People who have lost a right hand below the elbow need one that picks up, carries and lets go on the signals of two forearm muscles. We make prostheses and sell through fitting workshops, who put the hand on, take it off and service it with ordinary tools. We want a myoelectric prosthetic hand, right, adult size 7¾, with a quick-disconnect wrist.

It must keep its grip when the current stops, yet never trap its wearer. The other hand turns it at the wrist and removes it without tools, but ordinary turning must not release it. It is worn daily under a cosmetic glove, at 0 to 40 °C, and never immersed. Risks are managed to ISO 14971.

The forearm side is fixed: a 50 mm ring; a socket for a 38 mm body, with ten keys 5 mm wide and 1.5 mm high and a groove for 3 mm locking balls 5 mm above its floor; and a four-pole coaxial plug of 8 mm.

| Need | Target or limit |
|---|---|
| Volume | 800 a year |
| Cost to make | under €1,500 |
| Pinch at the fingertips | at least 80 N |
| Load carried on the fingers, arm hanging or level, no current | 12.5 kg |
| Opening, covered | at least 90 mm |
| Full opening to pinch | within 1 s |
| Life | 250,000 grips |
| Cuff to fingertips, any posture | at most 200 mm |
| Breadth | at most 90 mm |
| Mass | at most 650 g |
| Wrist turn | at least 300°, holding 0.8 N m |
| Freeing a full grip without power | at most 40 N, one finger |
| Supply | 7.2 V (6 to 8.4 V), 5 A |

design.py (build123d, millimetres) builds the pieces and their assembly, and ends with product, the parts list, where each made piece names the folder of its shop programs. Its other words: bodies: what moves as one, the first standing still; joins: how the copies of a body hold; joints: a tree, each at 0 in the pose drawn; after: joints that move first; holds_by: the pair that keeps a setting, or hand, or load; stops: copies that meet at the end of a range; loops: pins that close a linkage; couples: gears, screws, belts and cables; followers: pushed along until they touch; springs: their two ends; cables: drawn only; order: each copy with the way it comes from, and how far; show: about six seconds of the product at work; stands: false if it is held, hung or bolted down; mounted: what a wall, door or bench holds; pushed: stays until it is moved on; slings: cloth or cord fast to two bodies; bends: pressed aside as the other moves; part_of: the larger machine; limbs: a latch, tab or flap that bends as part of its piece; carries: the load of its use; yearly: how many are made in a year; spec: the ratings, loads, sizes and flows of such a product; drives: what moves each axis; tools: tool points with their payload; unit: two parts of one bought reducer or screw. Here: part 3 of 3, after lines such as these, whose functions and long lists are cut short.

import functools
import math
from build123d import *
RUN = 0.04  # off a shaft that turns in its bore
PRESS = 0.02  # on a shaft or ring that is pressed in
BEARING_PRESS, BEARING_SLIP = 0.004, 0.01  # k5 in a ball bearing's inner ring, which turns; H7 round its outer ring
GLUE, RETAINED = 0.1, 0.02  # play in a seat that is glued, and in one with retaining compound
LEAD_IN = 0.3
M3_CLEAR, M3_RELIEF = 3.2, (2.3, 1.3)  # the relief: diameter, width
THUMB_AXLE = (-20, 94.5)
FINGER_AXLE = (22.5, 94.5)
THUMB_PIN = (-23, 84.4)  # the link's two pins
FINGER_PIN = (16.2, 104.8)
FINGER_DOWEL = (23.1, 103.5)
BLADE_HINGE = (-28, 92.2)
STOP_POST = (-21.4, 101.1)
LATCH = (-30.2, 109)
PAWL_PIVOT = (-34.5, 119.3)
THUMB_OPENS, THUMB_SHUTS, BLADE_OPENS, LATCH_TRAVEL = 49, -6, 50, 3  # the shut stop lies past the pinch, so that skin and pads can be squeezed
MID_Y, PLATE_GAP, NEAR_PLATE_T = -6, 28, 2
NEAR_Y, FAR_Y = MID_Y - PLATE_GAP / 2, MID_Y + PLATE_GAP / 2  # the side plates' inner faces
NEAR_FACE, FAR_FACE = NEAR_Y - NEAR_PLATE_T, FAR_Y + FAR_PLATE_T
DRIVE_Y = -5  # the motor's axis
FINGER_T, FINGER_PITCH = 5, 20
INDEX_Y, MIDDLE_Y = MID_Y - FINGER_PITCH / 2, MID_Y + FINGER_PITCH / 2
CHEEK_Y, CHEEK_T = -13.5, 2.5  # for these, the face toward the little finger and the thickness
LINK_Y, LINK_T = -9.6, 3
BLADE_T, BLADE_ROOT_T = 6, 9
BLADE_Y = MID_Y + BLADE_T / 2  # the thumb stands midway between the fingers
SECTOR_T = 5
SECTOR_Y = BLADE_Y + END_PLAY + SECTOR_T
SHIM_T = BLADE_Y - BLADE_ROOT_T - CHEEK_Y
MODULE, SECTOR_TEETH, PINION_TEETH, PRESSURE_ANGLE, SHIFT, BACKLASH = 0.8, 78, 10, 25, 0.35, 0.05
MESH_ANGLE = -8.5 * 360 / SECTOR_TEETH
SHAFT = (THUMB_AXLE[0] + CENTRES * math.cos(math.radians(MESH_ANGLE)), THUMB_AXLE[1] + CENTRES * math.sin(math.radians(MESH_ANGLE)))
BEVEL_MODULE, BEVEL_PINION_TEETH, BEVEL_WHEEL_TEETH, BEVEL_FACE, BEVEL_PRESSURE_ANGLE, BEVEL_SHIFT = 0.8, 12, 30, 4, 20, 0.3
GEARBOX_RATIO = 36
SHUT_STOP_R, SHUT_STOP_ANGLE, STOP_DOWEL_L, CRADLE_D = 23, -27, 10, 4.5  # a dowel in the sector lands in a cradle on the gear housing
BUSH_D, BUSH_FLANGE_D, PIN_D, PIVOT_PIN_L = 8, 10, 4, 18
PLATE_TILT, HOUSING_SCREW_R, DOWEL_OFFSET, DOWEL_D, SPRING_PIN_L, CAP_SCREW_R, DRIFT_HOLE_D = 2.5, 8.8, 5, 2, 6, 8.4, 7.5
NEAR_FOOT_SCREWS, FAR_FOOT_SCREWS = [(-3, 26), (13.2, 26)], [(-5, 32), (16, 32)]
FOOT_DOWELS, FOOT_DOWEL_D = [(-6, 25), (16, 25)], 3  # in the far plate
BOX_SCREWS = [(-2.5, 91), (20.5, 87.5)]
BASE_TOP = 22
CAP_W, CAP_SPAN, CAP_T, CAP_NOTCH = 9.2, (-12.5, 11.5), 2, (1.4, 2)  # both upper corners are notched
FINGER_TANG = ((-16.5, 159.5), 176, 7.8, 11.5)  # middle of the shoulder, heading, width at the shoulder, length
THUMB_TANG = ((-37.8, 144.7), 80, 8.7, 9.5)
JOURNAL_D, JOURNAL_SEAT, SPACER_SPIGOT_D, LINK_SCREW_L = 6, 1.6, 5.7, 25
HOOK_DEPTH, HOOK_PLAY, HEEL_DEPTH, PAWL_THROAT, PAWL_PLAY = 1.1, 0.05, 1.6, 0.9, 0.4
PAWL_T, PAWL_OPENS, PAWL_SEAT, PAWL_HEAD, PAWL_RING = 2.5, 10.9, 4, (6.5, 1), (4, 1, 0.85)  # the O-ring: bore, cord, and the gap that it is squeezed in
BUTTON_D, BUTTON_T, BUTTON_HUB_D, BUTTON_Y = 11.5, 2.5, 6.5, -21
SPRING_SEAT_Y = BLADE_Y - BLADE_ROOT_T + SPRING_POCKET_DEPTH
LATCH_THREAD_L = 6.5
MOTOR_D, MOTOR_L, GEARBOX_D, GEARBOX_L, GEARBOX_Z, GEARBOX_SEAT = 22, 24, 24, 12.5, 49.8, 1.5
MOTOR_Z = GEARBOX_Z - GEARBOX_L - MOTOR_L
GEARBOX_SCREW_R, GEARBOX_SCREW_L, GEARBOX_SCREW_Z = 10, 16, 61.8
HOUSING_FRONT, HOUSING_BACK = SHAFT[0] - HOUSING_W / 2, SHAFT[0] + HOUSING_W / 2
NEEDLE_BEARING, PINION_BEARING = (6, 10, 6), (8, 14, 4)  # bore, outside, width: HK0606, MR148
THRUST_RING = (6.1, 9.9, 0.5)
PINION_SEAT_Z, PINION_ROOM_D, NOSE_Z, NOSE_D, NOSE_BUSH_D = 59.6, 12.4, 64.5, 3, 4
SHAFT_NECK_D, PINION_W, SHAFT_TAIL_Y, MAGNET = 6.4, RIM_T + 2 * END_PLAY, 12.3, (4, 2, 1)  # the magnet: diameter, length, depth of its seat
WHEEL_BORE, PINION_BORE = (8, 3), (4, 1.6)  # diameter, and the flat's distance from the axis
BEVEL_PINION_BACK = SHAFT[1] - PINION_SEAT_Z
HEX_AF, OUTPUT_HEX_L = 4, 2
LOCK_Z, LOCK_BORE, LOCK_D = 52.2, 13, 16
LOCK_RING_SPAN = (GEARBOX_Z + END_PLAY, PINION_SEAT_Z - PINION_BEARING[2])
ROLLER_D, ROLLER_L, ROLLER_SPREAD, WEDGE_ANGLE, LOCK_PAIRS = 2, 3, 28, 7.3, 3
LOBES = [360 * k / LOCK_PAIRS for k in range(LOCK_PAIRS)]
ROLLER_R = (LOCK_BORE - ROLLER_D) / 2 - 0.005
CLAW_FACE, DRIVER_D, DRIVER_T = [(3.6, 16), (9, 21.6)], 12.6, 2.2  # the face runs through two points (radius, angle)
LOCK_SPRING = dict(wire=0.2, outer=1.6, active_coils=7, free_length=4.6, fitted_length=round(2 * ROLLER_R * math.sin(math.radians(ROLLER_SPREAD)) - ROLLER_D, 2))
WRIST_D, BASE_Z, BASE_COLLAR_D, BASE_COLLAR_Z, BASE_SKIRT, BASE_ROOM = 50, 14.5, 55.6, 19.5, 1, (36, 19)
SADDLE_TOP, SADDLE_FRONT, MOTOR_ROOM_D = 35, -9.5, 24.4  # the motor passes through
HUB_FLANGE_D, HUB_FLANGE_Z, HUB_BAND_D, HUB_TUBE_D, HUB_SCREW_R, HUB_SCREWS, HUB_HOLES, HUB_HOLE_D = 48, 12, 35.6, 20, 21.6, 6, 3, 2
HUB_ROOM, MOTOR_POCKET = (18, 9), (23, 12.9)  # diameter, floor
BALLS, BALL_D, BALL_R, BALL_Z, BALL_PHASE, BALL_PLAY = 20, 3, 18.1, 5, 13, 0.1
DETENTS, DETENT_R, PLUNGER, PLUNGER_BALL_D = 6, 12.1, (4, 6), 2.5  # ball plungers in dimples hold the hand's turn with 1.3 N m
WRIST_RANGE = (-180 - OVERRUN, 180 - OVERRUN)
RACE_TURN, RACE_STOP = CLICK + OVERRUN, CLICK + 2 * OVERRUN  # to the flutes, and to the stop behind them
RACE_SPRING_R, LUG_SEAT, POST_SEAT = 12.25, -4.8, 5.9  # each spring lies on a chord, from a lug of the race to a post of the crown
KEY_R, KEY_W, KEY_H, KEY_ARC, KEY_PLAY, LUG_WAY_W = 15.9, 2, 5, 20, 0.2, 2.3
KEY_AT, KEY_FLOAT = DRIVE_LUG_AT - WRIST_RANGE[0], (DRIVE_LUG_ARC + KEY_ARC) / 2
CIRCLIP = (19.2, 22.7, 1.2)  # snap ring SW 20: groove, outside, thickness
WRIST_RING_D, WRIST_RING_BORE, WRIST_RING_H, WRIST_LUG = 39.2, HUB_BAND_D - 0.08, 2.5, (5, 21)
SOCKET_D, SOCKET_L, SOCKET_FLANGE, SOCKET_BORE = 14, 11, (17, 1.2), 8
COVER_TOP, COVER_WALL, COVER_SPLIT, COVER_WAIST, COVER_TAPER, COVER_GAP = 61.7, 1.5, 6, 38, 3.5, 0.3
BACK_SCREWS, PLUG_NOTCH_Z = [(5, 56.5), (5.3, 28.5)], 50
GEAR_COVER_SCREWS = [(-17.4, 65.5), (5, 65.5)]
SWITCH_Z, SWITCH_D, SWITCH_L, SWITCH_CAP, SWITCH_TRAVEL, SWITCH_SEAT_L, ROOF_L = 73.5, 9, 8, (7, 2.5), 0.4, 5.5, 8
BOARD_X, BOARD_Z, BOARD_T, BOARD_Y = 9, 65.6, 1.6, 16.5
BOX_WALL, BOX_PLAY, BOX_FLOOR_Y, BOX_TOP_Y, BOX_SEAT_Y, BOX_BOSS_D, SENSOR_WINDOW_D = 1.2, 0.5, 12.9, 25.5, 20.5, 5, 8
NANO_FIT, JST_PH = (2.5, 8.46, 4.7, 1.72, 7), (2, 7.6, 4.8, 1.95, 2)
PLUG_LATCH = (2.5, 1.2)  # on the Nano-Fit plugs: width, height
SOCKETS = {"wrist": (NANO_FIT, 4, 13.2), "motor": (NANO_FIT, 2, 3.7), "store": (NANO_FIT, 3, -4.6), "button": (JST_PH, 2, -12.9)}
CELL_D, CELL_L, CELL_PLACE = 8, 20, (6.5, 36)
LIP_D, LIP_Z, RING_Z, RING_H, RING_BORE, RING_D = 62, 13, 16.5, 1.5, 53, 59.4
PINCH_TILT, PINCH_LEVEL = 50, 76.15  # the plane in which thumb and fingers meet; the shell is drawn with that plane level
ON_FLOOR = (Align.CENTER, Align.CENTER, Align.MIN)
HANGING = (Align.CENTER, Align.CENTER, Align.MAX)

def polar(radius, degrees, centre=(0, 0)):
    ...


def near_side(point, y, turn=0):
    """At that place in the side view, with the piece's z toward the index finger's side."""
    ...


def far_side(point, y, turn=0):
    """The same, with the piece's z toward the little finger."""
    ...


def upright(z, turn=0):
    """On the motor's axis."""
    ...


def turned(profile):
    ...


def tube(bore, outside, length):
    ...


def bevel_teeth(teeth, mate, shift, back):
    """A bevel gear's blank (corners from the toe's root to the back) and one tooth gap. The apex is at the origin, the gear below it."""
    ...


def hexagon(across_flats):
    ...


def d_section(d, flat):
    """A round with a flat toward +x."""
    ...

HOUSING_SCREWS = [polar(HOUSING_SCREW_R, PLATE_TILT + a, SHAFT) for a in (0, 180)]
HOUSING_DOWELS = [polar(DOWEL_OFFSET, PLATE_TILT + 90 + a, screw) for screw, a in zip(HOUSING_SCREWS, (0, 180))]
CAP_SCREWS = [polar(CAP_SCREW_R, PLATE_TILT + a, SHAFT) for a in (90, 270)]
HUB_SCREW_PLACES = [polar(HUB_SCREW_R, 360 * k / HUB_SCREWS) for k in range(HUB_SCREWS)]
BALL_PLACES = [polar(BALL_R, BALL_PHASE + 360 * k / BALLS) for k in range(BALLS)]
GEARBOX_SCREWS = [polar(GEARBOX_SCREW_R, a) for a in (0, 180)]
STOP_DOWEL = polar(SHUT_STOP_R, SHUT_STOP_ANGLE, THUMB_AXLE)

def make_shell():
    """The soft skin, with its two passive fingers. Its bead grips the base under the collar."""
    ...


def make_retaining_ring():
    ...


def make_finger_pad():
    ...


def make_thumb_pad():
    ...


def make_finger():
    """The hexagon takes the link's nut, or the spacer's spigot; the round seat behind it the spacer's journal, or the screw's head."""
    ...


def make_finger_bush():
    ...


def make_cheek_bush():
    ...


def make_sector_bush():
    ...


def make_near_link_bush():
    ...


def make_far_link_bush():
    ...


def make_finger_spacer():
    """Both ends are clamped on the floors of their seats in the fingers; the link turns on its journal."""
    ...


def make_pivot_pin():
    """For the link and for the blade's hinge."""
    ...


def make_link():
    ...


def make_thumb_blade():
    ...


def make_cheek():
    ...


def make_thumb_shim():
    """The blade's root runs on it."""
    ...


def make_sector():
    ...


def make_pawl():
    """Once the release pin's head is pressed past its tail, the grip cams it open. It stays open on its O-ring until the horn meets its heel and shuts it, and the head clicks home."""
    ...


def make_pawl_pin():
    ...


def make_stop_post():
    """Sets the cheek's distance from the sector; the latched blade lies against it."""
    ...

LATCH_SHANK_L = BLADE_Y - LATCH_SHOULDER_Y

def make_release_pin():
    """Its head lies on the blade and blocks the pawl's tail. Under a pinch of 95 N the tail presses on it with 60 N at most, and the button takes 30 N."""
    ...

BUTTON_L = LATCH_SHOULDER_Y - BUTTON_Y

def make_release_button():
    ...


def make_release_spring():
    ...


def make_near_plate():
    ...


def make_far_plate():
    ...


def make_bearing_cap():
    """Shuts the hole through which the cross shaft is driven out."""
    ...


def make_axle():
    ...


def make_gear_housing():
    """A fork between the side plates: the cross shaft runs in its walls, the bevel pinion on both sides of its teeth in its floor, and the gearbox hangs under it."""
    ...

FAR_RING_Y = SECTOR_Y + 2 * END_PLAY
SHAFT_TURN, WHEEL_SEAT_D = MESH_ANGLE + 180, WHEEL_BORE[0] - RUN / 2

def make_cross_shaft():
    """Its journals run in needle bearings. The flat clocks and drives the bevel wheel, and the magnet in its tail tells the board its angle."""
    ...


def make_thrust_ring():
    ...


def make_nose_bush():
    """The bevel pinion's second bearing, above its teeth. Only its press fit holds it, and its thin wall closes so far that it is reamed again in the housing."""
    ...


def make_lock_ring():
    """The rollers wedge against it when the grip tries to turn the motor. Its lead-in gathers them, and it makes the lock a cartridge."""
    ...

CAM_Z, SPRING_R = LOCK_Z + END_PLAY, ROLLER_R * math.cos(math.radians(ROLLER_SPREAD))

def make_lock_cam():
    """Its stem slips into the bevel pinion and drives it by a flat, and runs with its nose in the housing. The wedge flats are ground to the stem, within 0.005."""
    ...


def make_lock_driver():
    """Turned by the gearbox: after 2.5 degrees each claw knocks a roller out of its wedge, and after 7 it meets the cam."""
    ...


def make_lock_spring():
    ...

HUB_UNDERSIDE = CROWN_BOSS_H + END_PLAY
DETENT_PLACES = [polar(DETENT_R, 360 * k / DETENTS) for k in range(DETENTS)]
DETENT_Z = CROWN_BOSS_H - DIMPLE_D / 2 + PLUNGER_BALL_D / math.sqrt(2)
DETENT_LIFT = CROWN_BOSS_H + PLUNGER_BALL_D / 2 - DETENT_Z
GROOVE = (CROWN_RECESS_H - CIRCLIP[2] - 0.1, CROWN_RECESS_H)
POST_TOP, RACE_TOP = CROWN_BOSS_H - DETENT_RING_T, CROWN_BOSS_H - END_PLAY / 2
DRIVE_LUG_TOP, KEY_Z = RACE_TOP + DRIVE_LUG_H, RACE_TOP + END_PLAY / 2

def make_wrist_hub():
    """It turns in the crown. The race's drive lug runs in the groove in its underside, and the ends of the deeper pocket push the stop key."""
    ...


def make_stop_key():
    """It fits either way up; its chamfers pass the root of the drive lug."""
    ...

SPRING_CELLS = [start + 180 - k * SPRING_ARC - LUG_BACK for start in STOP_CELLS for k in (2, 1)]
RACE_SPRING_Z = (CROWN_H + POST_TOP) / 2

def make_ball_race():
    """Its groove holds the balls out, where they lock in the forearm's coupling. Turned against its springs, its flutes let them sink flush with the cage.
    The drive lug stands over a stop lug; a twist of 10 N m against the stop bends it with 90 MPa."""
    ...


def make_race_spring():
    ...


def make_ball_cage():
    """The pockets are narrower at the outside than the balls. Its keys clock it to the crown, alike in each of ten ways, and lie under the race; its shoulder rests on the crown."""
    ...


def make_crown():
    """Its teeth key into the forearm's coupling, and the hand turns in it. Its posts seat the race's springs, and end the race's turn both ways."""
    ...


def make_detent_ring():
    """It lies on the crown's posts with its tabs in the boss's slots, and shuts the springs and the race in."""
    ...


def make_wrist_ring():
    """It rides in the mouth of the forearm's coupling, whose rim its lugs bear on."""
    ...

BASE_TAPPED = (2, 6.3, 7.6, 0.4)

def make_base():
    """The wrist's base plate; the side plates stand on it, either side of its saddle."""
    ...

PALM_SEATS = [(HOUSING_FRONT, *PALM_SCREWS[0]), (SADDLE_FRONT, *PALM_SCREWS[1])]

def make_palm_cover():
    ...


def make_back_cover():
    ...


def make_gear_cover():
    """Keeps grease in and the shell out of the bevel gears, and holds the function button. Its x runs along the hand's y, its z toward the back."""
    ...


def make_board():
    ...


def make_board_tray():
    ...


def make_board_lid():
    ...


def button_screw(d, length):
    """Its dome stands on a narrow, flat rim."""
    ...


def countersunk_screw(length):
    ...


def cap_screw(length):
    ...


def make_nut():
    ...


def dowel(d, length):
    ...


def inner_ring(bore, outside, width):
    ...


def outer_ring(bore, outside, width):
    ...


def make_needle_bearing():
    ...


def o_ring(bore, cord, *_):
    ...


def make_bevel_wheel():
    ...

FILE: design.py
def make_bevel_pinion():
    blank, gap = bevel_teeth(BEVEL_PINION_TEETH, BEVEL_WHEEL_TEETH, BEVEL_SHIFT, BEVEL_PINION_BACK)
    hub, end = (PINION_BEARING[0] + BEARING_PRESS) / 2, -BEVEL_PINION_BACK - PINION_BEARING[2]
    with BuildPart() as part:
        add(turned([(0, blank[1][1]), *blank[1:], (hub, -BEVEL_PINION_BACK), (hub, end, LEAD_IN), (0, end)]))
        with PolarLocations(0, BEVEL_PINION_TEETH, 180 / BEVEL_PINION_TEETH):
            add(gap, mode=Mode.SUBTRACT)
        extrude(d_section(*PINION_BORE), end, mode=Mode.SUBTRACT)
    return part.part


def make_plunger():
    """The threaded case; its lip keeps the ball in."""
    (d, length), room = PLUNGER, PLUNGER_BALL_D / 2 + 0.02
    with BuildPart() as part:
        add(turned([(room - 0.1, 0), (d / 2, 0, 0.4), (d / 2, length, 0.4), (0, length), (0, length / 2), (room, length / 2), (room, 0.3)]))
        extrude(Pos(0, 0, length) * hexagon(2), -1.5, mode=Mode.SUBTRACT)
    return part.part


ROTOR_D, ROTOR_SHAFT_D, SUN_D, CARRIER_D, OUTPUT_D = 19, 2, 3.6, 16.5, 5


def make_motor():
    """The can, with its two terminals toward the palm."""
    r, hole = MOTOR_D / 2, ROTOR_SHAFT_D / 2 + 0.02
    with BuildPart() as part:
        add(turned([(hole, 0), (r, 0, 0.5), (r, MOTOR_L), (hole, MOTOR_L), (hole, MOTOR_L - 2), (ROTOR_D / 2 + 0.3, MOTOR_L - 2), (ROTOR_D / 2 + 0.3, 4), (hole, 4)]))
        with Locations((-r, -1.2, 1.8), (-r, 1.2, 1.8)):
            Box(0.5, 1.2, 1.2)
    return part.part


def make_motor_rotor():
    """Winding, shaft and the gearbox's sun pinion."""
    shaft = ROTOR_SHAFT_D / 2
    return turned([(0, 0.5), (shaft, 0.5), (shaft, 4.1), (ROTOR_D / 2, 4.1), (ROTOR_D / 2, MOTOR_L - 2.1), (shaft, MOTOR_L - 2.1), (shaft, MOTOR_L + 1), (SUN_D / 2, MOTOR_L + 1), (SUN_D / 2, MOTOR_L + 4), (0, MOTOR_L + 4)])


def make_gearbox():
    """The case, with the ring gear; its face is z = 0."""
    r, room, hole = GEARBOX_D / 2, CARRIER_D / 2 + 0.3, OUTPUT_D / 2 + 0.02
    with BuildPart() as part:
        add(turned([(room, -GEARBOX_L), (r, -GEARBOX_L, 0.5), (r, 0, LEAD_IN), (hole, 0), (hole, -2.5), (room, -2.5)]))
        with Locations(*GEARBOX_SCREWS):
            Cylinder(1, 5, align=HANGING, mode=Mode.SUBTRACT)
    return part.part


def make_gearbox_output():
    """The planet carriers, and the shaft with its hexagon."""
    low, shoulder = 0.1 - GEARBOX_L, LOCK_Z - DRIVER_T - GEARBOX_Z
    with BuildPart() as part:
        add(turned([(0, low + 4.2), (SUN_D / 2 + 0.3, low + 4.2), (SUN_D / 2 + 0.3, low), (CARRIER_D / 2, low), (CARRIER_D / 2, -2.6), (OUTPUT_D / 2, -2.6), (OUTPUT_D / 2, shoulder), (0, shoulder)]))
        extrude(Pos(0, 0, shoulder) * hexagon(HEX_AF - RUN), OUTPUT_HEX_L)
        chamfer(part.edges().group_by(Axis.Z)[-1], LEAD_IN)
    return part.part


def make_circlip():
    with BuildPart() as part:
        add(tube(*CIRCLIP))
        Box(CIRCLIP[1], 2.5, 3 * CIRCLIP[2], align=(Align.MIN, Align.CENTER, Align.CENTER), mode=Mode.SUBTRACT)
    return part.part


def make_coaxial_socket():
    """Takes the forearm's coaxial plug, and is the wrist's slip ring."""
    r, bore, (flange, thick) = (SOCKET_D - GLUE) / 2, SOCKET_BORE / 2, SOCKET_FLANGE
    return turned([(bore, 0, LEAD_IN), (flange / 2 - 0.05, 0), (flange / 2 - 0.05, thick), (r, thick), (r, SOCKET_L, LEAD_IN), (0, SOCKET_L), (0, SOCKET_L - 1), (bore, SOCKET_L - 1)])


def make_switch():
    return turned([(0, 0), (SWITCH_D / 2, 0, LEAD_IN), (SWITCH_D / 2, SWITCH_L), (1.55, SWITCH_L), (1.55, SWITCH_L - 3), (0, SWITCH_L - 3)])


def make_switch_cap():
    d, h = SWITCH_CAP
    return turned([(0, SWITCH_TRAVEL - 3), (1.5, SWITCH_TRAVEL - 3), (1.5, SWITCH_TRAVEL), (d / 2, SWITCH_TRAVEL), (d / 2, h, 0.6), (0, h)])


def make_supercapacitors():
    """Three cells in one sleeve."""
    with BuildPart() as part:
        with BuildSketch():
            SlotOverall(3 * CELL_D, CELL_D)
        extrude(amount=CELL_L)
        chamfer(part.edges().group_by(Axis.Z)[0] + part.edges().group_by(Axis.Z)[-1], 0.4)
    return part.part


def lead_socket(name):
    """Its mouth is at y = 0 and faces -y."""
    (pitch, depth, height, end, _), ways, _ = SOCKETS[name]
    width = (ways - 1) * pitch + 2 * end
    with BuildPart() as part:
        Box(width, depth, height, align=(Align.CENTER, Align.MIN, Align.MIN))
        with Locations((0, 0, height / 2)):
            Box(width - 1, 4.5, height - 1.2, align=(Align.CENTER, Align.MIN, Align.CENTER), mode=Mode.SUBTRACT)
            Box(1.4, 4.5, height, align=(Align.CENTER, Align.MIN, Align.MIN), mode=Mode.SUBTRACT)
    return part.part


def lead_plug(name):
    kind, ways, _ = SOCKETS[name]
    pitch, _, height, end, out = kind
    width = (ways - 1) * pitch + 2 * end
    with BuildPart() as part:
        with Locations((0, 0, height / 2)):
            Box(width - 1 + 2 * PRESS, 4.5, height - 1.2, align=(Align.CENTER, Align.MIN, Align.CENTER))
            Box(1.2, 4.5, height / 2, align=(Align.CENTER, Align.MIN, Align.MIN))  # its key
            Box(width - 0.1, out, height - 1.2, align=(Align.CENTER, Align.MAX, Align.CENTER))
            if kind == NANO_FIT:
                Box(PLUG_LATCH[0], out - 1, height / 2 + PLUG_LATCH[1], align=(Align.CENTER, Align.MAX, Align.MIN))
    return part.part


# ================================================================ the hand
def pad_place(tang_sizes, y):
    (x, z), heading = tang_sizes[:2]
    return Pos(x, y, z) * Rot(0, 90 - heading, 0)


def on_board(x=0, z=0):
    return Pos(BOARD_X, BOARD_Y, BOARD_Z) * Rot(90, 0, 0) * Rot(0, 180, 0) * Pos(x, 0, z)


def socket_place(name):
    return on_board(SOCKETS[name][2], BOARD_T)


def facing(way, x, y, z):
    """With the piece's z along the hand's x (way 1), or against it."""
    return Pos(x, y, z) * Rot(0, 90 * way, 0)

COVER_FACE = HOUSING_BACK + COVER_WALL

if __name__ == "__main__":
    finger, finger_bush, finger_pad, axle = make_finger(), make_finger_bush(), make_finger_pad(), make_axle()
    m4, m3, m2_long, m2_short, m2_hub, m2_cap = button_screw(4, 8), button_screw(3, 6), cap_screw(12), cap_screw(5), countersunk_screw(8), countersunk_screw(4)
    ball, roller, lock_spring, race_spring, pin = Sphere(BALL_D / 2), dowel(ROLLER_D, ROLLER_L), make_lock_spring(), make_race_spring(), make_pivot_pin()
    small_dowel, foot_dowel = (tube(0.6 * d, d, SPRING_PIN_L) for d in (DOWEL_D, FOOT_DOWEL_D))
    plunger, plunger_ball, m2_gearbox, needle_bearing, thrust_ring = make_plunger(), Sphere(PLUNGER_BALL_D / 2), cap_screw(GEARBOX_SCREW_L), make_needle_bearing(), make_thrust_ring()
    assembly = Compound(children=[
        Location() * make_crown(),  # Crown-1
        Location() * make_ball_cage(),  # Ball cage-1
        *[Pos(*p, BALL_Z) * ball for p in BALL_PLACES],  # Ball
        Location() * make_ball_race(),  # Ball race-1
        *[Rot(0, 0, a) * Pos(RACE_SPRING_R, POST_SEAT, RACE_SPRING_Z) * Rot(90, 0, 0) * race_spring for a in SPRING_CELLS],  # Race spring
        Pos(0, 0, POST_TOP) * make_detent_ring(),  # Detent ring-1
        Rot(0, 0, KEY_AT) * Pos(KEY_R, 0, KEY_Z) * make_stop_key(),  # Stop key-1
        *[Pos(*p, HUB_UNDERSIDE) * plunger for p in DETENT_PLACES],  # Plunger
        *[Pos(*p, DETENT_Z) * plunger_ball for p in DETENT_PLACES],  # Plunger ball
        Location() * make_wrist_hub(),  # Wrist hub-1
        Pos(0, 0, GROOVE[0] + 0.05) * make_circlip(),  # Circlip-1
        Pos(0, 0, HUB_FLANGE_Z - WRIST_RING_H) * make_wrist_ring(),  # Wrist ring-1
        Location() * make_coaxial_socket(),  # Coaxial socket-1
        Location() * make_base(),  # Base-1
        *[Pos(*p, HUB_FLANGE_Z) * Rot(180, 0, 0) * m2_hub for p in HUB_SCREW_PLACES],  # Hub screw
        near_side(SHAFT, NEAR_Y) * make_near_plate(),  # Near plate-1
        near_side(SHAFT, FAR_FACE) * make_far_plate(),  # Far plate-1
        *[near_side(p, FAR_Y) * axle for p in (THUMB_AXLE, FINGER_AXLE)],  # Axle
        *[near_side(p, NEAR_FACE) * m4 for p in (THUMB_AXLE, FINGER_AXLE, *HOUSING_SCREWS)],  # Plate screw
        *[far_side(p, FAR_FACE) * m4 for p in (THUMB_AXLE, FINGER_AXLE, *HOUSING_SCREWS)],  # Plate screw
        *[far_side(p, NEAR_FACE) * small_dowel for p in HOUSING_DOWELS],  # Plate dowel
        *[near_side(p, FAR_FACE) * small_dowel for p in HOUSING_DOWELS],  # Plate dowel
        *[near_side(p, NEAR_FACE) * m3 for p in NEAR_FOOT_SCREWS],  # Foot screw
        *[far_side(p, FAR_FACE) * m3 for p in FAR_FOOT_SCREWS],  # Foot screw
        *[near_side(p, FAR_FACE) * foot_dowel for p in FOOT_DOWELS],  # Foot dowel
        near_side(SHAFT, NEAR_FACE, PLATE_TILT) * make_bearing_cap(),  # Bearing cap-1
        *[near_side(p, NEAR_FACE - CAP_T) * m2_cap for p in CAP_SCREWS],  # Cap screw
        Pos(SHAFT[0], MID_Y, GEARBOX_Z) * make_gear_housing(),  # Gear housing-1
        upright(MOTOR_Z) * make_motor(),  # Motor-1
        upright(MOTOR_Z) * make_motor_rotor(),  # Motor rotor-1
        upright(GEARBOX_Z) * make_gearbox(),  # Gearbox-1
        upright(GEARBOX_Z) * make_gearbox_output(),  # Gearbox output-1
        *[upright(GEARBOX_SCREW_Z) * Pos(*p) * m2_gearbox for p in GEARBOX_SCREWS],  # Gearbox screw
        upright(LOCK_RING_SPAN[0]) * make_lock_ring(),  # Lock ring-1
        upright(LOCK_Z) * make_lock_driver(),  # Lock driver-1
        upright(CAM_Z) * make_lock_cam(),  # Lock cam-1
        *[upright(CAM_Z, a + side * ROLLER_SPREAD) * Pos(ROLLER_R, 0, 0) * roller for a in LOBES for side in (-1, 1)],  # Lock roller
        *[upright(CAM_Z + ROLLER_L / 2, a) * Pos(SPRING_R, LOCK_SPRING["fitted_length"] / 2, 0) * Rot(90, 0, 0) * lock_spring for a in LOBES],  # Lock spring
        upright(LOCK_RING_SPAN[1]) * outer_ring(*PINION_BEARING),  # Pinion bearing outer-1
        upright(LOCK_RING_SPAN[1]) * inner_ring(*PINION_BEARING),  # Pinion bearing inner-1
        upright(NOSE_Z) * make_nose_bush(),  # Nose bush-1
        upright(SHAFT[1]) * make_bevel_pinion(),  # Bevel pinion-1
        far_side(SHAFT, DRIVE_Y) * make_bevel_wheel(),  # Bevel wheel-1
        near_side(SHAFT, DRIVE_Y, SHAFT_TURN) * make_cross_shaft(),  # Cross shaft-1
        far_side(SHAFT, SHAFT_TAIL_Y - MAGNET[2]) * Cylinder(MAGNET[0] / 2, MAGNET[1], align=ON_FLOOR),  # Magnet-1
        *[far_side(SHAFT, y) * needle_bearing for y in (NEAR_Y, FAR_RING_Y + THRUST_RING[2])],  # Needle bearing
        *[far_side(SHAFT, y) * thrust_ring for y in (NEAR_Y + NEEDLE_BEARING[2], FAR_RING_Y)],  # Thrust ring
        near_side(THUMB_AXLE, SECTOR_Y) * make_sector(),  # Sector-1
        near_side(THUMB_AXLE, CHEEK_Y) * make_cheek(),  # Cheek-1
        near_side(THUMB_AXLE, SECTOR_Y) * make_sector_bush(),  # Sector bush-1
        far_side(THUMB_AXLE, CHEEK_Y - CHEEK_T) * make_cheek_bush(),  # Cheek bush-1
        far_side(THUMB_PIN, SECTOR_Y - SECTOR_T) * make_far_link_bush(),  # Far link bush-1
        near_side(THUMB_PIN, CHEEK_Y) * make_near_link_bush(),  # Near link bush-1
        near_side(STOP_POST, SECTOR_Y - SECTOR_T) * make_stop_post(),  # Stop post-1
        far_side(STOP_DOWEL, SECTOR_Y - SECTOR_T) * dowel(PIN_D, STOP_DOWEL_L),  # Stop dowel-1
        *[near_side(p, SECTOR_Y) * pin for p in (BLADE_HINGE, THUMB_PIN)],  # Pivot pin
        near_side(BLADE_HINGE, CHEEK_Y + SHIM_T) * make_thumb_shim(),  # Thumb shim-1
        near_side(BLADE_HINGE, BLADE_Y) * make_thumb_blade(),  # Thumb blade-1
        pad_place(THUMB_TANG, BLADE_Y - BLADE_T / 2) * make_thumb_pad(),  # Thumb pad-1
        near_side(PAWL_PIVOT, BLADE_Y + PAWL_T) * make_pawl(),  # Pawl-1
        near_side(PAWL_PIVOT, BLADE_Y) * make_pawl_pin(),  # Pawl pin-1
        near_side(PAWL_PIVOT, BLADE_Y + PAWL_T + PAWL_RING[2] / 2) * o_ring(*PAWL_RING),  # Pawl ring-1
        near_side(LATCH, BLADE_Y) * make_release_pin(),  # Release pin-1
        near_side(LATCH, SPRING_SEAT_Y) * make_release_spring(),  # Release spring-1
        far_side(LATCH, BUTTON_Y) * make_release_button(),  # Release button-1
        near_side(THUMB_PIN, LINK_Y) * make_link(),  # Link-1
        *[near_side(FINGER_AXLE, y + FINGER_T / 2) * finger for y in (INDEX_Y, MIDDLE_Y)],  # Finger
        far_side(FINGER_AXLE, INDEX_Y - FINGER_T / 2) * finger_bush,  # Finger bush-1
        near_side(FINGER_AXLE, MIDDLE_Y + FINGER_T / 2) * finger_bush,  # Finger bush-2
        *[pad_place(FINGER_TANG, y) * finger_pad for y in (INDEX_Y, MIDDLE_Y)],  # Finger pad
        near_side(FINGER_PIN, MIDDLE_Y - FINGER_T / 2) * make_finger_spacer(),  # Finger spacer-1
        far_side(FINGER_PIN, MIDDLE_Y + FINGER_T / 2 - JOURNAL_SEAT) * button_screw(3, LINK_SCREW_L),  # Link screw-1
        far_side(FINGER_PIN, INDEX_Y - FINGER_T / 2, 30) * make_nut(),  # Link nut-1
        far_side(FINGER_DOWEL, INDEX_Y - FINGER_T / 2) * dowel(PIN_D, 24),  # Finger dowel-1
        Location() * make_palm_cover(),  # Palm cover-1
        Location() * make_back_cover(),  # Back cover-1
        Pos(HOUSING_BACK, MID_Y, COVER_TOP + COVER_GAP) * Rot(0, 90, 90) * make_gear_cover(),  # Gear cover-1
        *[facing(-1, x - COVER_WALL, y, z) * m2_short for x, y, z in PALM_SEATS],  # Cover screw
        *[facing(1, COVER_FACE, y, z) * m2_short for y, z in BACK_SCREWS + GEAR_COVER_SCREWS],  # Cover screw
        facing(1, COVER_FACE, MID_Y, SWITCH_Z) * make_switch(),  # Function switch-1
        facing(1, COVER_FACE + SWITCH_L, MID_Y, SWITCH_Z) * make_switch_cap(),  # Function button-1
        on_board() * make_board_tray(),  # Board tray-1
        on_board() * make_board(),  # Board-1
        on_board() * make_board_lid(),  # Board lid-1
        *[far_side(p, BOX_SEAT_Y) * m2_long for p in BOX_SCREWS],  # Box screw
        socket_place("wrist") * lead_socket("wrist"),  # Wrist socket-1
        socket_place("wrist") * lead_plug("wrist"),  # Wrist plug-1
        socket_place("motor") * lead_socket("motor"),  # Motor socket-1
        socket_place("motor") * lead_plug("motor"),  # Motor plug-1
        socket_place("store") * lead_socket("store"),  # Store socket-1
        socket_place("store") * lead_plug("store"),  # Store plug-1
        socket_place("button") * lead_socket("button"),  # Button socket-1
        socket_place("button") * lead_plug("button"),  # Button plug-1
        Pos(CELL_PLACE[0], FAR_FACE + CELL_D / 2, CELL_PLACE[1]) * make_supercapacitors(),  # Supercapacitors-1
        Rot(0, PINCH_TILT, 0) * make_shell(),  # Shell-1
        Pos(0, 0, RING_Z) * make_retaining_ring(),  # Retaining ring-1
    ])


# ================================================================ the product
def copies(name, last, first=1):
    return [f"{name}-{k}" for k in range(first, last + 1)]


def at(point, y=MID_Y):
    return [point[0], y, point[1]]


def along(degrees):
    """A direction in the side view."""
    return at(polar(1, degrees), 0)


def made(material, finish, **more):
    return {"material": material, "finish": finish, **more}


def thread(d, pitch, start, end, male=False):
    return {"male": male, "d": d, "pitch": pitch, "from": list(start), "to": list(end)}


def put(names, way, travel, **more):
    return {"put": [names] if isinstance(names, str) else names, "from": way, "travel": travel, **more}


def group(name, first, *steps):
    return {"group": name, "steps": [{"put": [first]}, *steps]}


def lead(colour, d, *stations):
    return {"d": d, "finish": f"{colour} plastic", "through": [["hand", list(point), list(way)] for point, way in stations]}


def through_slot(x, y):
    return (x, DRIVE_Y + y, (BASE_ROOM[1] + BASE_TOP) / 2), UP


def plug_end(name, pin):
    """The pins are counted from the palm's side."""
    (pitch, _, height, _, out), ways, x = SOCKETS[name]
    return (BOARD_X - x + pitch * (pin - (ways + 1) / 2), BOARD_Y + BOARD_T + height / 2, BOARD_Z - out), UP


UP, DOWN, NEAR, FAR, FRONT, BACK = [0, 0, 1], [0, 0, -1], [0, -1, 0], [0, 1, 0], [-1, 0, 0], [1, 0, 0]
STAINLESS, HARD_STAINLESS, LIGHT_ALLOY, COVER_PLASTIC = "stainless steel 303", "stainless steel 420", "aluminium 7075-T6", made("ABS", "#e9e6de plastic")
BRONZE, PAD = made("phosphor bronze", "bronze"), made("rubber NBR", "#d6d5d0 rubber")
VOLTS, MOTOR_RPM, MOTOR_OHMS, EFFICIENCY = 7.2, 10500, 1.4, 0.66
PEAK_TORQUE, RATED_TORQUE = 0.026, 0.007  # N m at the motor; the peak is at the controller's limit of 4 A, and pinches with 95 N after the pivots' friction
GEARMOTOR = f"DC motor 22 mm, {VOLTS} V, {MOTOR_RPM} rpm, {MOTOR_OHMS} ohm, with planetary gearbox 24 mm {GEARBOX_RATIO}:1, output in ball bearings"
BEVEL_GEAR = f"straight bevel gear, module {BEVEL_MODULE}, ratio {BEVEL_WHEEL_TEETH / BEVEL_PINION_TEETH}, case hardened"
BALL_PLUNGER = f"spring ball plunger M{PLUNGER[0]} x {PLUNGER[1]}, ball {PLUNGER_BALL_D}, 14 N"
PUSH_BUTTON = "sealed push button switch 9 mm, 50 mA 12 V"
RATIO = GEARBOX_RATIO * BEVEL_WHEEL_TEETH / BEVEL_PINION_TEETH * SECTOR_TEETH / PINION_TEETH
CARRIED_KG, HOOK = 12.5, (-3.6, 146.1)

MADE = {
    "Crown": made(HARD_STAINLESS, "stainless steel"),
    "Ball cage": made(LIGHT_ALLOY, "black anodised aluminium"),
    "Ball race": made("case-hardening steel 16MnCr5", "steel"),
    "Wrist hub": made(LIGHT_ALLOY, "#828476 anodised aluminium", threads=[thread(PLUNGER[0], 0.7, (*p, HUB_UNDERSIDE), (*p, MOTOR_POCKET[1])) for p in DETENT_PLACES]),
    "Wrist ring": made(LIGHT_ALLOY, "black anodised aluminium"),
    "Base": made(LIGHT_ALLOY, "aluminium", threads=[*(thread(2, 0.4, (*p, BASE_Z), (*p, BASE_Z + BASE_TAPPED[1])) for p in HUB_SCREW_PLACES)]),
    "Near plate": made("titanium grade 2", "titanium"),
    "Far plate": made("titanium grade 2", "titanium"),
    "Axle": made(HARD_STAINLESS, "stainless steel"),
    "Bearing cap": made("aluminium 5052-H32", "aluminium"),
    "Gear housing": made(LIGHT_ALLOY, "aluminium"),
    "Lock ring": made("bearing steel 100Cr6", "steel"),
    "Lock driver": made("alloy steel 42CrMo4", "steel"),
    "Lock cam": made("tool steel O1", "steel"),
    "Lock spring": made("spring steel", "steel"),
    "Nose bush": BRONZE,
    "Thrust ring": made("brass C260", "brass"),
    "Cross shaft": made("case-hardening steel 16MnCr5", "steel"),
    "Sector": made("case-hardening steel 16MnCr5", "steel"),
    "Cheek": made("stainless steel 304", "stainless steel"),
    "Sector bush": BRONZE, "Cheek bush": BRONZE, "Far link bush": BRONZE, "Near link bush": BRONZE, "Finger bush": BRONZE, "Finger spacer": BRONZE,
    "Stop post": made(HARD_STAINLESS, "stainless steel"),
    "Pivot pin": made(HARD_STAINLESS, "stainless steel"),
    "Thumb shim": made("brass C260", "brass"),
    "Thumb blade": made(LIGHT_ALLOY, "aluminium"),
    "Pawl": made(HARD_STAINLESS, "stainless steel"),
    "Pawl pin": made(HARD_STAINLESS, "stainless steel"),
    "Thumb pad": PAD, "Finger pad": PAD,
    "Release pin": made(HARD_STAINLESS, "stainless steel", threads=[thread(3, 0.5, (0, 0, LATCH_SHANK_L + M3_RELIEF[1]), (0, 0, LATCH_SHANK_L + LATCH_THREAD_L), True)]),
    "Release spring": made("stainless steel 304", "stainless steel"),
    "Release button": made(STAINLESS, "stainless steel", threads=[thread(3, 0.5, (0, 0, 0), (0, 0, BUTTON_L))]),
    "Link": made("alloy steel 42CrMo4", "steel"),
    "Finger": made(LIGHT_ALLOY, "aluminium"),
    "Palm cover": COVER_PLASTIC, "Back cover": COVER_PLASTIC, "Gear cover": COVER_PLASTIC, "Board tray": COVER_PLASTIC, "Board lid": COVER_PLASTIC,
    "Board": made("FR4", "green plastic"),
    "Shell": made("TPE", "#b07020 clear plastic"),
    "Retaining ring": made("rubber EPDM", "#6b5a4a rubber"),
    "Race spring": made("stainless steel 304", "stainless steel"),
    "Detent ring": made(HARD_STAINLESS, "stainless steel"),
    "Stop key": made(HARD_STAINLESS, "stainless steel"),
}
BOUGHT = {
    "Ball": {"bought": f"BALL {BALL_D}"},
    "Plunger": {"bought": BALL_PLUNGER, "material": "stainless steel 303", "finish": "stainless steel", "threads": [thread(PLUNGER[0], 0.7, (0, 0, 0), (0, 0, PLUNGER[1]), True)]},
    "Plunger ball": {"bought": BALL_PLUNGER, "material": "bearing steel 100Cr6", "finish": "steel"},
    "Pawl ring": {"bought": f"ORING {PAWL_RING[0]}x{PAWL_RING[1]}"},
    "Circlip": {"bought": "snap ring without lugs SW 20, for a 20 mm shaft", "material": "spring steel", "finish": "blackened steel"},
    "Coaxial socket": {"bought": "four-pole coaxial wrist socket (slip ring) 8.4 V 5 A, with leads", "material": "PA6", "finish": "#e8608f plastic", "grams": 4},
    "Hub screw": {"bought": "countersunk six-lobe screw ISO 14581 M2x8", "material": "stainless steel 304", "finish": "stainless steel", "threads": [thread(2, 0.4, (0, 0, -1), (0, 0, -8), True)]},
    "Cap screw": {"bought": "countersunk six-lobe screw ISO 14581 M2x4", "material": "stainless steel 304", "finish": "stainless steel", "threads": [thread(2, 0.4, (0, 0, -1), (0, 0, -4), True)]},
    "Plate screw": {"bought": "ISO7380 M4x8", "finish": "stainless steel"},
    "Foot screw": {"bought": "ISO7380 M3x6", "finish": "stainless steel"},
    "Gearbox screw": {"bought": f"ISO4762 M2x{GEARBOX_SCREW_L}"},
    "Box screw": {"bought": "ISO4762 M2x12"},
    "Cover screw": {"bought": "ISO4762 M2x5", "finish": "stainless steel"},
    "Link screw": {"bought": f"ISO7380 M3x{LINK_SCREW_L}", "finish": "stainless steel"},
    "Link nut": {"bought": "ISO4032 M3", "finish": "stainless steel"},
    **{name: {"bought": f"coiled spring pin ISO 8750 {d} x {SPRING_PIN_L}", "material": "stainless spring steel 301", "finish": "stainless steel"} for name, d in (("Plate dowel", DOWEL_D), ("Foot dowel", FOOT_DOWEL_D))},
    "Stop dowel": {"bought": f"ISO2338 {PIN_D}x{STOP_DOWEL_L}"},
    "Finger dowel": {"bought": "ISO2338 4x24"},
    "Lock roller": {"bought": "bearing roller 2 x 3, hardened", "material": "bearing steel 100Cr6", "finish": "steel"},
    "Needle bearing": {"bought": "drawn cup needle roller bearing HK0606 6 x 10 x 6", "material": "bearing steel 100Cr6", "finish": "steel", "grams": 1.5},
    **{f"Pinion bearing {ring}": {"bought": "ball bearing MR148ZZ 8 x 14 x 4, radial play MC5", "material": "bearing steel 100Cr6", "finish": "steel"} for ring in ("outer", "inner")},
    **{name: {"bought": f"{BEVEL_GEAR}, {teeth} teeth, D-bore {bore[0]}", "material": "case-hardening steel 16MnCr5", "finish": "steel"}
       for name, teeth, bore in (("Bevel pinion", BEVEL_PINION_TEETH, PINION_BORE), ("Bevel wheel", BEVEL_WHEEL_TEETH, WHEEL_BORE))},
    "Magnet": {"bought": f"MAGNET {MAGNET[0]}x{MAGNET[1]}"},  # magnetised across its diameter
    "Motor": {"bought": GEARMOTOR, "material": "steel DC01", "finish": "zinc steel", "grams": 32},
    "Motor rotor": {"bought": GEARMOTOR, "material": "copper", "finish": "copper", "grams": 14},
    "Gearbox": {"bought": GEARMOTOR, "material": "steel C45", "finish": "steel", "grams": 18, "threads": [thread(2, 0.4, (*p, 0), (*p, -5)) for p in GEARBOX_SCREWS]},
    "Gearbox output": {"bought": GEARMOTOR, "material": "steel C45", "finish": "steel", "grams": 12},
    "Function switch": {"bought": PUSH_BUTTON, "material": "PA6", "finish": "black plastic", "grams": 0.8},
    "Function button": {"bought": PUSH_BUTTON, "material": "PA6", "finish": "grey plastic", "grams": 0.2},
    "Supercapacitors": {"bought": "supercapacitor module 1 F 9 V (3 x 3 F, balanced), with leads", "material": "aluminium 1050-H14", "finish": "dark blue plastic", "grams": 5},
    **{f"{name.title()} {half}": {"bought": f"Molex Nano-Fit {series}, {SOCKETS[name][1]} ways, {half} 6.5 A", "material": "PA6", "finish": "black plastic"}
       for name in ("wrist", "motor", "store") for half, series in (("socket", 105313), ("plug", 105307))},
    "Button socket": {"bought": "JST S2B-PH-K socket 2 A", "material": "PA6", "finish": "white plastic"},
    "Button plug": {"bought": "JST PHR-2 plug 2 A", "material": "PA6", "finish": "white plastic"},
}
GEARMOTOR_PARTS = ["Motor-1", "Motor rotor-1", "Gearbox-1", "Gearbox output-1"]
PINION_BEARING_PARTS = ["Pinion bearing outer-1", "Pinion bearing inner-1"]
SOCKET_COPIES, PLUG_COPIES = ([f"{name.title()} {half}-1" for name in SOCKETS] for half in ("socket", "plug"))
LOCK_SPRING_ENDS = [[[*polar(side * LOCK_SPRING["fitted_length"] / 2, a + 90, polar(SPRING_R, a, (SHAFT[0], DRIVE_Y))), CAM_Z + ROLLER_L / 2] for side in (1, -1)] for a in LOBES]
RACE_SPRINGS = copies("Race spring", len(SPRING_CELLS))
RACE_SPRING_ENDS = [[[*polar(seat, a + 90, polar(RACE_SPRING_R, a)), RACE_SPRING_Z] for seat in (POST_SEAT, LUG_SEAT)] for a in SPRING_CELLS]
DETENT_SETS = [(f"detent {k}", f"Plunger ball-{k}", place) for k, place in enumerate(DETENT_PLACES, 1)]

product = {
    "name": "Myoelectric hand",
    "yearly": 800,
    "pieces": {**{name: {"folder": name.lower().replace(" ", "_"), **piece} for name, piece in MADE.items()}, **BOUGHT},
    "bodies": {
        "coupling": ["Crown-1", "Ball cage-1", "Detent ring-1", *RACE_SPRINGS, *copies("Ball", BALLS)],
        "race": ["Ball race-1"],
        "stop key": ["Stop key-1"],
        "hand": ["Wrist hub-1", *copies("Plunger", DETENTS), "Circlip-1", "Wrist ring-1", "Coaxial socket-1", "Base-1", *copies("Hub screw", HUB_SCREWS), "Near plate-1", "Far plate-1", *copies("Axle", 2), *copies("Plate screw", 8),
                 *copies("Plate dowel", 4), *copies("Foot screw", 4), *copies("Foot dowel", 2), "Bearing cap-1", *copies("Cap screw", 2), "Gear housing-1", "Motor-1", "Gearbox-1", *copies("Gearbox screw", 2), "Lock ring-1",
                 "Pinion bearing outer-1", "Nose bush-1", *copies("Needle bearing", 2), *copies("Thrust ring", 2), "Palm cover-1", "Back cover-1", "Gear cover-1", *copies("Cover screw", 6), "Function switch-1",
                 "Board tray-1", "Board-1", "Board lid-1", *copies("Box screw", 2), *SOCKET_COPIES, *PLUG_COPIES, "Supercapacitors-1", "Shell-1", "Retaining ring-1"],
        "thumb carrier": ["Sector-1", "Cheek-1", "Sector bush-1", "Cheek bush-1", "Far link bush-1", "Near link bush-1", "Stop post-1", "Stop dowel-1", "Pivot pin-1", "Thumb shim-1"],
        "thumb": ["Thumb blade-1", "Thumb pad-1", "Release spring-1", "Pawl pin-1", "Pawl ring-1"],
        "pawl": ["Pawl-1"],
        "latch": ["Release pin-1", "Release button-1"],
        "link": ["Link-1", "Pivot pin-2"],
        "fingers": [*copies("Finger", 2), *copies("Finger bush", 2), *copies("Finger pad", 2), "Finger spacer-1", "Link screw-1", "Link nut-1", "Finger dowel-1"],
        "cross shaft": ["Cross shaft-1", "Bevel wheel-1", "Magnet-1"],
        "bevel pinion": ["Bevel pinion-1", "Pinion bearing inner-1", "Lock cam-1", *copies("Lock roller", 2 * LOCK_PAIRS), *copies("Lock spring", LOCK_PAIRS), "Lock driver-1", "Gearbox output-1"],
        "rotor": ["Motor rotor-1"],
        "function button": ["Function button-1"],
        **{name: [ball] for name, ball, _ in DETENT_SETS},
    },
    # All screws, the plungers, the link's nut and the release button are set with thread locker.
    "joins": [
        *([a, b, "press"] for a, b in [
            ("Wrist ring-1", "Wrist hub-1"), *((dowel, "Base-1") for dowel in copies("Foot dowel", 2)),
            *((part, "Gear housing-1") for part in ("Lock ring-1", "Nose bush-1", *copies("Needle bearing", 2), *copies("Plate dowel", 4))),
            ("Pinion bearing inner-1", "Bevel pinion-1"),
            *((part, "Sector-1") for part in ("Sector bush-1", "Far link bush-1", "Stop post-1", "Stop dowel-1", "Pivot pin-1")),
            *((part, "Cheek-1") for part in ("Cheek bush-1", "Near link bush-1", "Stop post-1", "Pivot pin-1")),
            ("Pawl pin-1", "Thumb blade-1"), ("Pivot pin-2", "Link-1"), *zip(copies("Finger bush", 2), copies("Finger", 2)), *(("Finger dowel-1", finger) for finger in copies("Finger", 2)), *zip(PLUG_COPIES, SOCKET_COPIES)]),
        *([a, b, "glue"] for a, b in [("Thumb pad-1", "Thumb blade-1"), *zip(copies("Finger pad", 2), copies("Finger", 2)), ("Supercapacitors-1", "Far plate-1"), ("Magnet-1", "Cross shaft-1"),
                                       ("Coaxial socket-1", "Wrist hub-1"), ("Function switch-1", "Gear cover-1"), ("Lock cam-1", "Bevel pinion-1")]),
        *([socket, "Board-1", "solder"] for socket in SOCKET_COPIES),
        ["Shell-1", "Base-1", "snap"], ["Circlip-1", "Wrist hub-1", "snap"],
    ],
    "joints": [
        # The hand turns in the crown. Its turn is counted from the race, which it takes along against the springs only beyond the end of that turn.
        {"name": "race", "type": "hinge", "on": "coupling", "moves": "race", "at": [0, 0, BALL_Z], "axis": UP, "range": [0, RACE_STOP]},
        {"name": "wrist", "type": "hinge", "on": "race", "moves": "hand", "at": [0, 0, BALL_Z], "axis": UP, "range": list(WRIST_RANGE), "holds_by": ["Plunger ball-1", "Detent ring-1"]},
        {"name": "stop key", "type": "hinge", "on": "hand", "moves": "stop key", "at": [0, 0, KEY_Z], "axis": UP, "range": [-KEY_FLOAT, KEY_FLOAT], "holds_by": "load"},
        *({"name": name, "type": "slide", "on": "hand", "moves": name, "at": [*place, DETENT_Z], "axis": UP, "range": [0, round(DETENT_LIFT + 0.05, 2)]} for name, _, place in DETENT_SETS),
        {"name": "grip", "type": "hinge", "on": "hand", "moves": "thumb carrier", "at": at(THUMB_AXLE), "axis": NEAR, "range": [THUMB_SHUTS, THUMB_OPENS]},
        {"name": "link", "type": "hinge", "on": "thumb carrier", "moves": "link", "at": at(THUMB_PIN), "axis": NEAR},
        {"name": "fingers", "type": "hinge", "on": "hand", "moves": "fingers", "at": at(FINGER_AXLE), "axis": FAR},
        {"name": "thumb release", "type": "hinge", "on": "thumb carrier", "moves": "thumb", "at": at(BLADE_HINGE), "axis": NEAR, "range": [0, BLADE_OPENS], "after": {"latch": LATCH_TRAVEL, "pawl": PAWL_OPENS},
         "holds_by": ["Pawl-1", "Sector-1"]},
        {"name": "pawl", "type": "hinge", "on": "thumb", "moves": "pawl", "at": at(PAWL_PIVOT, BLADE_Y + PAWL_T / 2), "axis": NEAR, "range": [-PAWL_PLAY, PAWL_OPENS], "holds_by": ["Pawl ring-1", "Pawl-1"]},
        {"name": "latch", "type": "slide", "on": "thumb", "moves": "latch", "at": at(LATCH), "axis": FAR, "range": [0, LATCH_TRAVEL]},
        {"name": "cross shaft", "type": "hinge", "on": "hand", "moves": "cross shaft", "at": at(SHAFT), "axis": NEAR},
        {"name": "bevel pinion", "type": "hinge", "on": "hand", "moves": "bevel pinion", "at": at((SHAFT[0], PINION_SEAT_Z), DRIVE_Y), "axis": UP},
        {"name": "rotor", "type": "hinge", "on": "hand", "moves": "rotor", "at": at((SHAFT[0], MOTOR_Z + MOTOR_L / 2), DRIVE_Y), "axis": UP},
        {"name": "function button", "type": "slide", "on": "hand", "moves": "function button", "at": at((COVER_FACE + SWITCH_L, SWITCH_Z)), "axis": FRONT, "range": [0, SWITCH_TRAVEL]},
    ],
    "loops": [{"between": ["link", "fingers"], "at": at(FINGER_PIN, LINK_Y - LINK_T / 2), "axis": FAR}],
    "stops": [
        *({"joint": "race", "at": end, "between": ["Ball race-1", "Crown-1"]} for end in (0, RACE_STOP)),
        *({"joint": "wrist", "at": end, "between": ["Stop key-1", "Wrist hub-1"]} for end in WRIST_RANGE),
        {"joint": "grip", "at": THUMB_SHUTS, "between": ["Stop dowel-1", "Gear housing-1"]},
        {"joint": "grip", "at": THUMB_OPENS, "between": ["Link-1", "Axle-2"]},
        {"joint": "thumb release", "at": 0, "between": ["Thumb blade-1", "Stop post-1"]},
        {"joint": "thumb release", "at": BLADE_OPENS, "between": ["Thumb blade-1", "Far link bush-1"]},
        {"joint": "latch", "at": 0, "between": ["Release pin-1", "Thumb blade-1"]},
        {"joint": "latch", "at": LATCH_TRAVEL, "between": ["Release button-1", "Thumb blade-1"]},
    ],
    "followers": [
        *({"joint": name, "between": [ball, "Detent ring-1"], "toward": -1} for name, ball, _ in DETENT_SETS),
        {"joint": "stop key", "between": ["Stop key-1", "Ball race-1"], "pushed": True},
        {"joint": "pawl", "between": ["Pawl-1", "Sector-1", "Release pin-1"], "pushed": True},
    ],

    "couples": [
        {"follows": "cross shaft", "drive": "grip", "ratio": -SECTOR_TEETH / PINION_TEETH, "between": ["Cross shaft-1", "Sector-1"]},
        {"follows": "bevel pinion", "drive": "cross shaft", "ratio": BEVEL_WHEEL_TEETH / BEVEL_PINION_TEETH, "between": ["Bevel pinion-1", "Bevel wheel-1"]},
        {"follows": "rotor", "drive": "bevel pinion", "ratio": GEARBOX_RATIO, "between": ["Motor rotor-1", "Gearbox output-1"], "unit": True},
    ],
    # The roller lock is the brake: it holds the grip and a carried load with no current.
    # The controller reads the cross shaft's angle and brakes before either stop; it finds the grip by the motor's current. After a loss of power it creeps until it knows the shaft's turn.
    "drives": [{"joint": "grip", "by": ["Motor-1", "Motor rotor-1"], "rated": round(RATED_TORQUE * RATIO * EFFICIENCY, 1), "peak": round(PEAK_TORQUE * RATIO * EFFICIENCY, 1),
                "speed": round(MOTOR_RPM * 6 / RATIO), "brake": True}],
    "tools": [{"on": "Finger-1", "at": at(HOOK), "payload_kg": CARRIED_KG}],
    "springs": [
        {"copy": "Release spring-1", "from": ["thumb", at(LATCH, SPRING_SEAT_Y)], "to": ["latch", at(LATCH, BUTTON_Y + BUTTON_T)]},
        *({"copy": spring, "from": ["coupling", a], "to": ["race", b]} for spring, (a, b) in zip(RACE_SPRINGS, RACE_SPRING_ENDS)),
        *({"copy": spring, "from": ["bevel pinion", a], "to": ["bevel pinion", b]} for spring, (a, b) in zip(copies("Lock spring", LOCK_PAIRS), LOCK_SPRING_ENDS)),
    ],
    # The shell is one soft skin, fast to the wrist. Its thumb and fingers go through the whole range of the digits inside them, and the palm stretches.
    "limbs": [{"name": "shell thumb", "of": "Shell-1", "box": [[-160, -35, 10], [-87, 14, PINCH_LEVEL]], "at": [-42, MID_Y, 78], "axis": NEAR, "range": [0, 0.5]},
              {"name": "shell fingers", "of": "Shell-1", "box": [[-170, -35, 62], [0, 55, 130]], "at": [34, MID_Y, 56], "axis": FAR, "range": [0, 0.5]}],
    "slings": [["shell thumb", "hand", "thumb"], ["shell fingers", "hand", "fingers"]],
    "bends": [["shell thumb", "Thumb pad-1"], ["shell thumb", "Sector-1"], *(["shell fingers", pad] for pad in copies("Finger pad", 2))],
    # Rails: VBAT 6 to 8.4 V, fused at 5 A, from the forearm's battery through the coaxial socket (the wrist's slip ring) and J1, red and black leads of 0.5 mm2.
    # VM, the same less a diode, feeds the H-bridge; the supercapacitors on J3, fused at 5 A and bled by 10 k, charge through a limiter of 0.5 A and add to it through a diode for the gripping pulse. 5 V, 40 mA, from U2, feeds the controller U1 and the angle sensor U3.
    # Motor: 1 A running, limited to 4 A, from the H-bridge Q1 to Q4 with its shunt, J2, red and black leads of 0.5 mm2.
    # Open and close electrodes: filtered analogue inputs of U1, J1, white and yellow leads.
    # Angle of the cross shaft: U3, under the board over the shaft's magnet, an analogue input of U1; it needs no cable. The lock is mechanical.
    # Function button: J4, grey leads. While it is pressed, Q7 cuts the H-bridge's return, whatever U1 does; U1 reads it too, and after 3 s keeps the hand off.
    "cables": [
        *(lead(colour, d, ((*polar(5, 215 - 22 * pin), SOCKET_L), (-0.4, 0, 1)), through_slot(-11 + 1.6 * (pin // 3), 1.8 * (pin % 2) + 0.4), ((-13.4 + 1.5 * pin, 9, 45 + pin), (0, 1, 0.6)),
               ((-9.5 + 1.2 * pin, 19 + 0.5 * pin, 53 - 0.5 * pin), (0.3 * pin - 0.2, 0.3, 1)), plug_end("wrist", pin))
          for pin, (colour, d) in enumerate((("red", 1.3), ("black", 1.3), ("white", 1), ("yellow", 1)), 1)),
        *(lead(colour, 1.3, ((SHAFT[0] - MOTOR_D / 2 - 0.25, DRIVE_Y + 2.4 * pin - 3.6, MOTOR_Z + 1.8), (-1, 0, 0.5)), through_slot(-7.6, 2.4 * pin - 3.6), ((-7.6, DRIVE_Y + 2.4 * pin - 3.6, SADDLE_TOP - 2), UP),
               ((-11.5 + 1.5 * pin, 9, 41), (0, 1, 0.1)), ((-4, 20 + pin, 43 - pin), (1, 0.2, 0.5)), plug_end("motor", pin))
          for pin, colour in enumerate(("red", "black"), 1)),
        *(lead(colour, 1.3, ((CELL_PLACE[0] + 1.5 * pin - 3, FAR_FACE + 2, CELL_PLACE[1]), DOWN), ((CELL_PLACE[0] + 1.5 * pin - 2, 20.5, CELL_PLACE[1]), UP), ((9 + 1.2 * pin, 20, PLUG_NOTCH_Z), (0.1 * pin, 0, 1)), plug_end("store", pin))
          for pin, colour in ((1, "black"), (3, "red"))),
        *(lead("grey", 0.8, ((COVER_FACE + 5 - 1.2 * pin, MID_Y + SWITCH_D / 2, SWITCH_Z), FAR), ((25.6 + 1.2 * pin, 8, 65), (0, 0.4, -1)), ((22.5 + 1.6 * pin, 16, 56), (-0.3, 1, 0)), plug_end("button", pin)) for pin in (1, 2)),
    ],
    "order": [
        group("hub", "Wrist hub-1", put(["Wrist ring-1", "Coaxial socket-1"], DOWN, 16)),
        group("wrist", "Ball cage-1", put("Crown-1", DOWN, 8), put(copies("Ball", BALLS), UP, 8), put("Ball race-1", UP, 8, turn={"at": [0, 0, 0], "axis": UP, "angle": RACE_TURN}),
              put(RACE_SPRINGS, UP, 8), put("Detent ring-1", UP, 6), put("Stop key-1", UP, 6), put("@hub", UP, 14), put("Circlip-1", DOWN, 6), put([*copies("Plunger", DETENTS), *copies("Plunger ball", DETENTS)], UP, 12)),
        group("cam", "Lock cam-1", *(put(spring, [*polar(1, a + 90), 0], 8) for spring, a in zip(copies("Lock spring", LOCK_PAIRS), LOBES))),
        group("lock", "Lock driver-1", put("@cam", UP, 6), put(copies("Lock roller", 2 * LOCK_PAIRS), UP, 16), put("Lock ring-1", UP, 20), put(PINION_BEARING_PARTS, UP, 15), put("Bevel pinion-1", UP, 15)),
        group("shaft", "Cross shaft-1", put("Magnet-1", FAR, 4)),
        group("drive", "Gear housing-1", put("Nose bush-1", UP, 20), put("@lock", DOWN, 22), put(GEARMOTOR_PARTS, DOWN, 10), put(copies("Gearbox screw", 2), UP, 40), put("Bevel wheel-1", UP, 30), put("@shaft", FAR, 32),
              put("Thrust ring-1", NEAR, 10), put("Needle bearing-1", NEAR, 10), put("Thrust ring-2", FAR, 14), put("Needle bearing-2", FAR, 14)),
        group("cheek", "Cheek-1", put("Cheek bush-1", NEAR, 8), put("Near link bush-1", FAR, 8)),
        group("link", "Link-1", put("Pivot pin-2", NEAR, 20)),
        group("index finger", "Finger-1", put("Finger bush-1", NEAR, 8), put("Finger pad-1", along(FINGER_TANG[1]), 15)),
        group("middle finger", "Finger-2", put("Finger bush-2", FAR, 8), put("Finger dowel-1", NEAR, 10), put("Finger pad-2", along(FINGER_TANG[1]), 15)),
        group("pawl", "Pawl pin-1", put("Pawl ring-1", NEAR, 10), put("Pawl-1", NEAR, 10)),
        group("blade", "Thumb blade-1", put("Thumb pad-1", along(THUMB_TANG[1]), 15), put("@pawl", FAR, 8), put("Release pin-1", FAR, 25), put("Release spring-1", NEAR, 15), put("Release button-1", NEAR, 15)),
        group("digits", "Sector-1", put(["Sector bush-1", "Stop dowel-1"], FAR, 10), put(["Far link bush-1", "Stop post-1", "Pivot pin-1"], NEAR, 10), put("@link", NEAR, 15), put("@blade", NEAR, 20),
              put("Thumb shim-1", NEAR, 8), put("@cheek", NEAR, 10),
              put("Finger spacer-1", FAR, 20), put("@middle finger", FAR, 30), put("@index finger", NEAR, 15), put("Link screw-1", FAR, 30), put("Link nut-1", NEAR, 8)),
        group("chassis", "Near plate-1", put(copies("Axle", 2), FAR, 8), put(copies("Plate screw", 2), NEAR, 12), put("@digits", FAR, 35), put("@drive", along(MESH_ANGLE), 40),
              put(copies("Plate dowel", 2), NEAR, 12), put(copies("Plate screw", 4, 3), NEAR, 12), put("Far plate-1", FAR, 8), put(copies("Plate dowel", 4, 3), FAR, 12), put(copies("Plate screw", 8, 5), FAR, 12),
              put("Bearing cap-1", NEAR, 8), put(copies("Cap screw", 2), NEAR, 8)),
        group("board", "Board-1", put(SOCKET_COPIES, FAR, 8)),
        group("gear cover", "Gear cover-1", put(["Function switch-1", "Function button-1"], BACK, 10)),
        {"put": ["Base-1"]}, put("@chassis", UP, 25), put(copies("Foot dowel", 2), FAR, 10), put(copies("Foot screw", 2), NEAR, 10), put(copies("Foot screw", 4, 3), FAR, 10),
        put("@wrist", DOWN, 10), put(copies("Hub screw", HUB_SCREWS), DOWN, 22),
        put("Supercapacitors-1", FAR, 15), put("Board tray-1", FAR, 15), put("@board", FAR, 15), put("Board lid-1", FAR, 15), put(copies("Box screw", 2), FAR, 20), put(PLUG_COPIES, DOWN, 8),
        put("Palm cover-1", FRONT, 30), put(copies("Cover screw", 2), FRONT, 15), put("Back cover-1", BACK, 25), put("@gear cover", BACK, 15), put(copies("Cover screw", 6, 3), BACK, 10),
        put("Shell-1", UP, 170), put("Retaining ring-1", DOWN, 20),
    ],
    "show": [
        {"move": {"grip": THUMB_OPENS}, "seconds": 0.8}, {"move": {"wrist": 90}, "seconds": 1}, {"move": {"grip": 0}, "seconds": 0.8}, {"move": {"wrist": 0}, "seconds": 1},
        {"move": {"latch": LATCH_TRAVEL}, "seconds": 0.3}, {"move": {"thumb release": BLADE_OPENS}, "seconds": 0.7}, {"move": {"thumb release": 2}, "seconds": 0.6},
        {"move": {"thumb release": 0}, "seconds": 0.3}, {"move": {"latch": 0}, "seconds": 0.3},
        {"move": {"grip": THUMB_OPENS}, "seconds": 0.6}, {"move": {"grip": 0}, "seconds": 0.6},
    ],
    "carries": [{"on": copies("Finger", 2), "newtons": round(CARRIED_KG * 9.81), "way": way} for way in (UP, BACK)],  # a bag on the fingers: with the arm hanging down, and with it level and the palm up
    "stands": False,
    "mounted": ["Crown-1", "Ball cage-1"],
    "part_of": "forearm prosthesis",
    "spec": {"grams": 550, "volts": VOLTS},
}
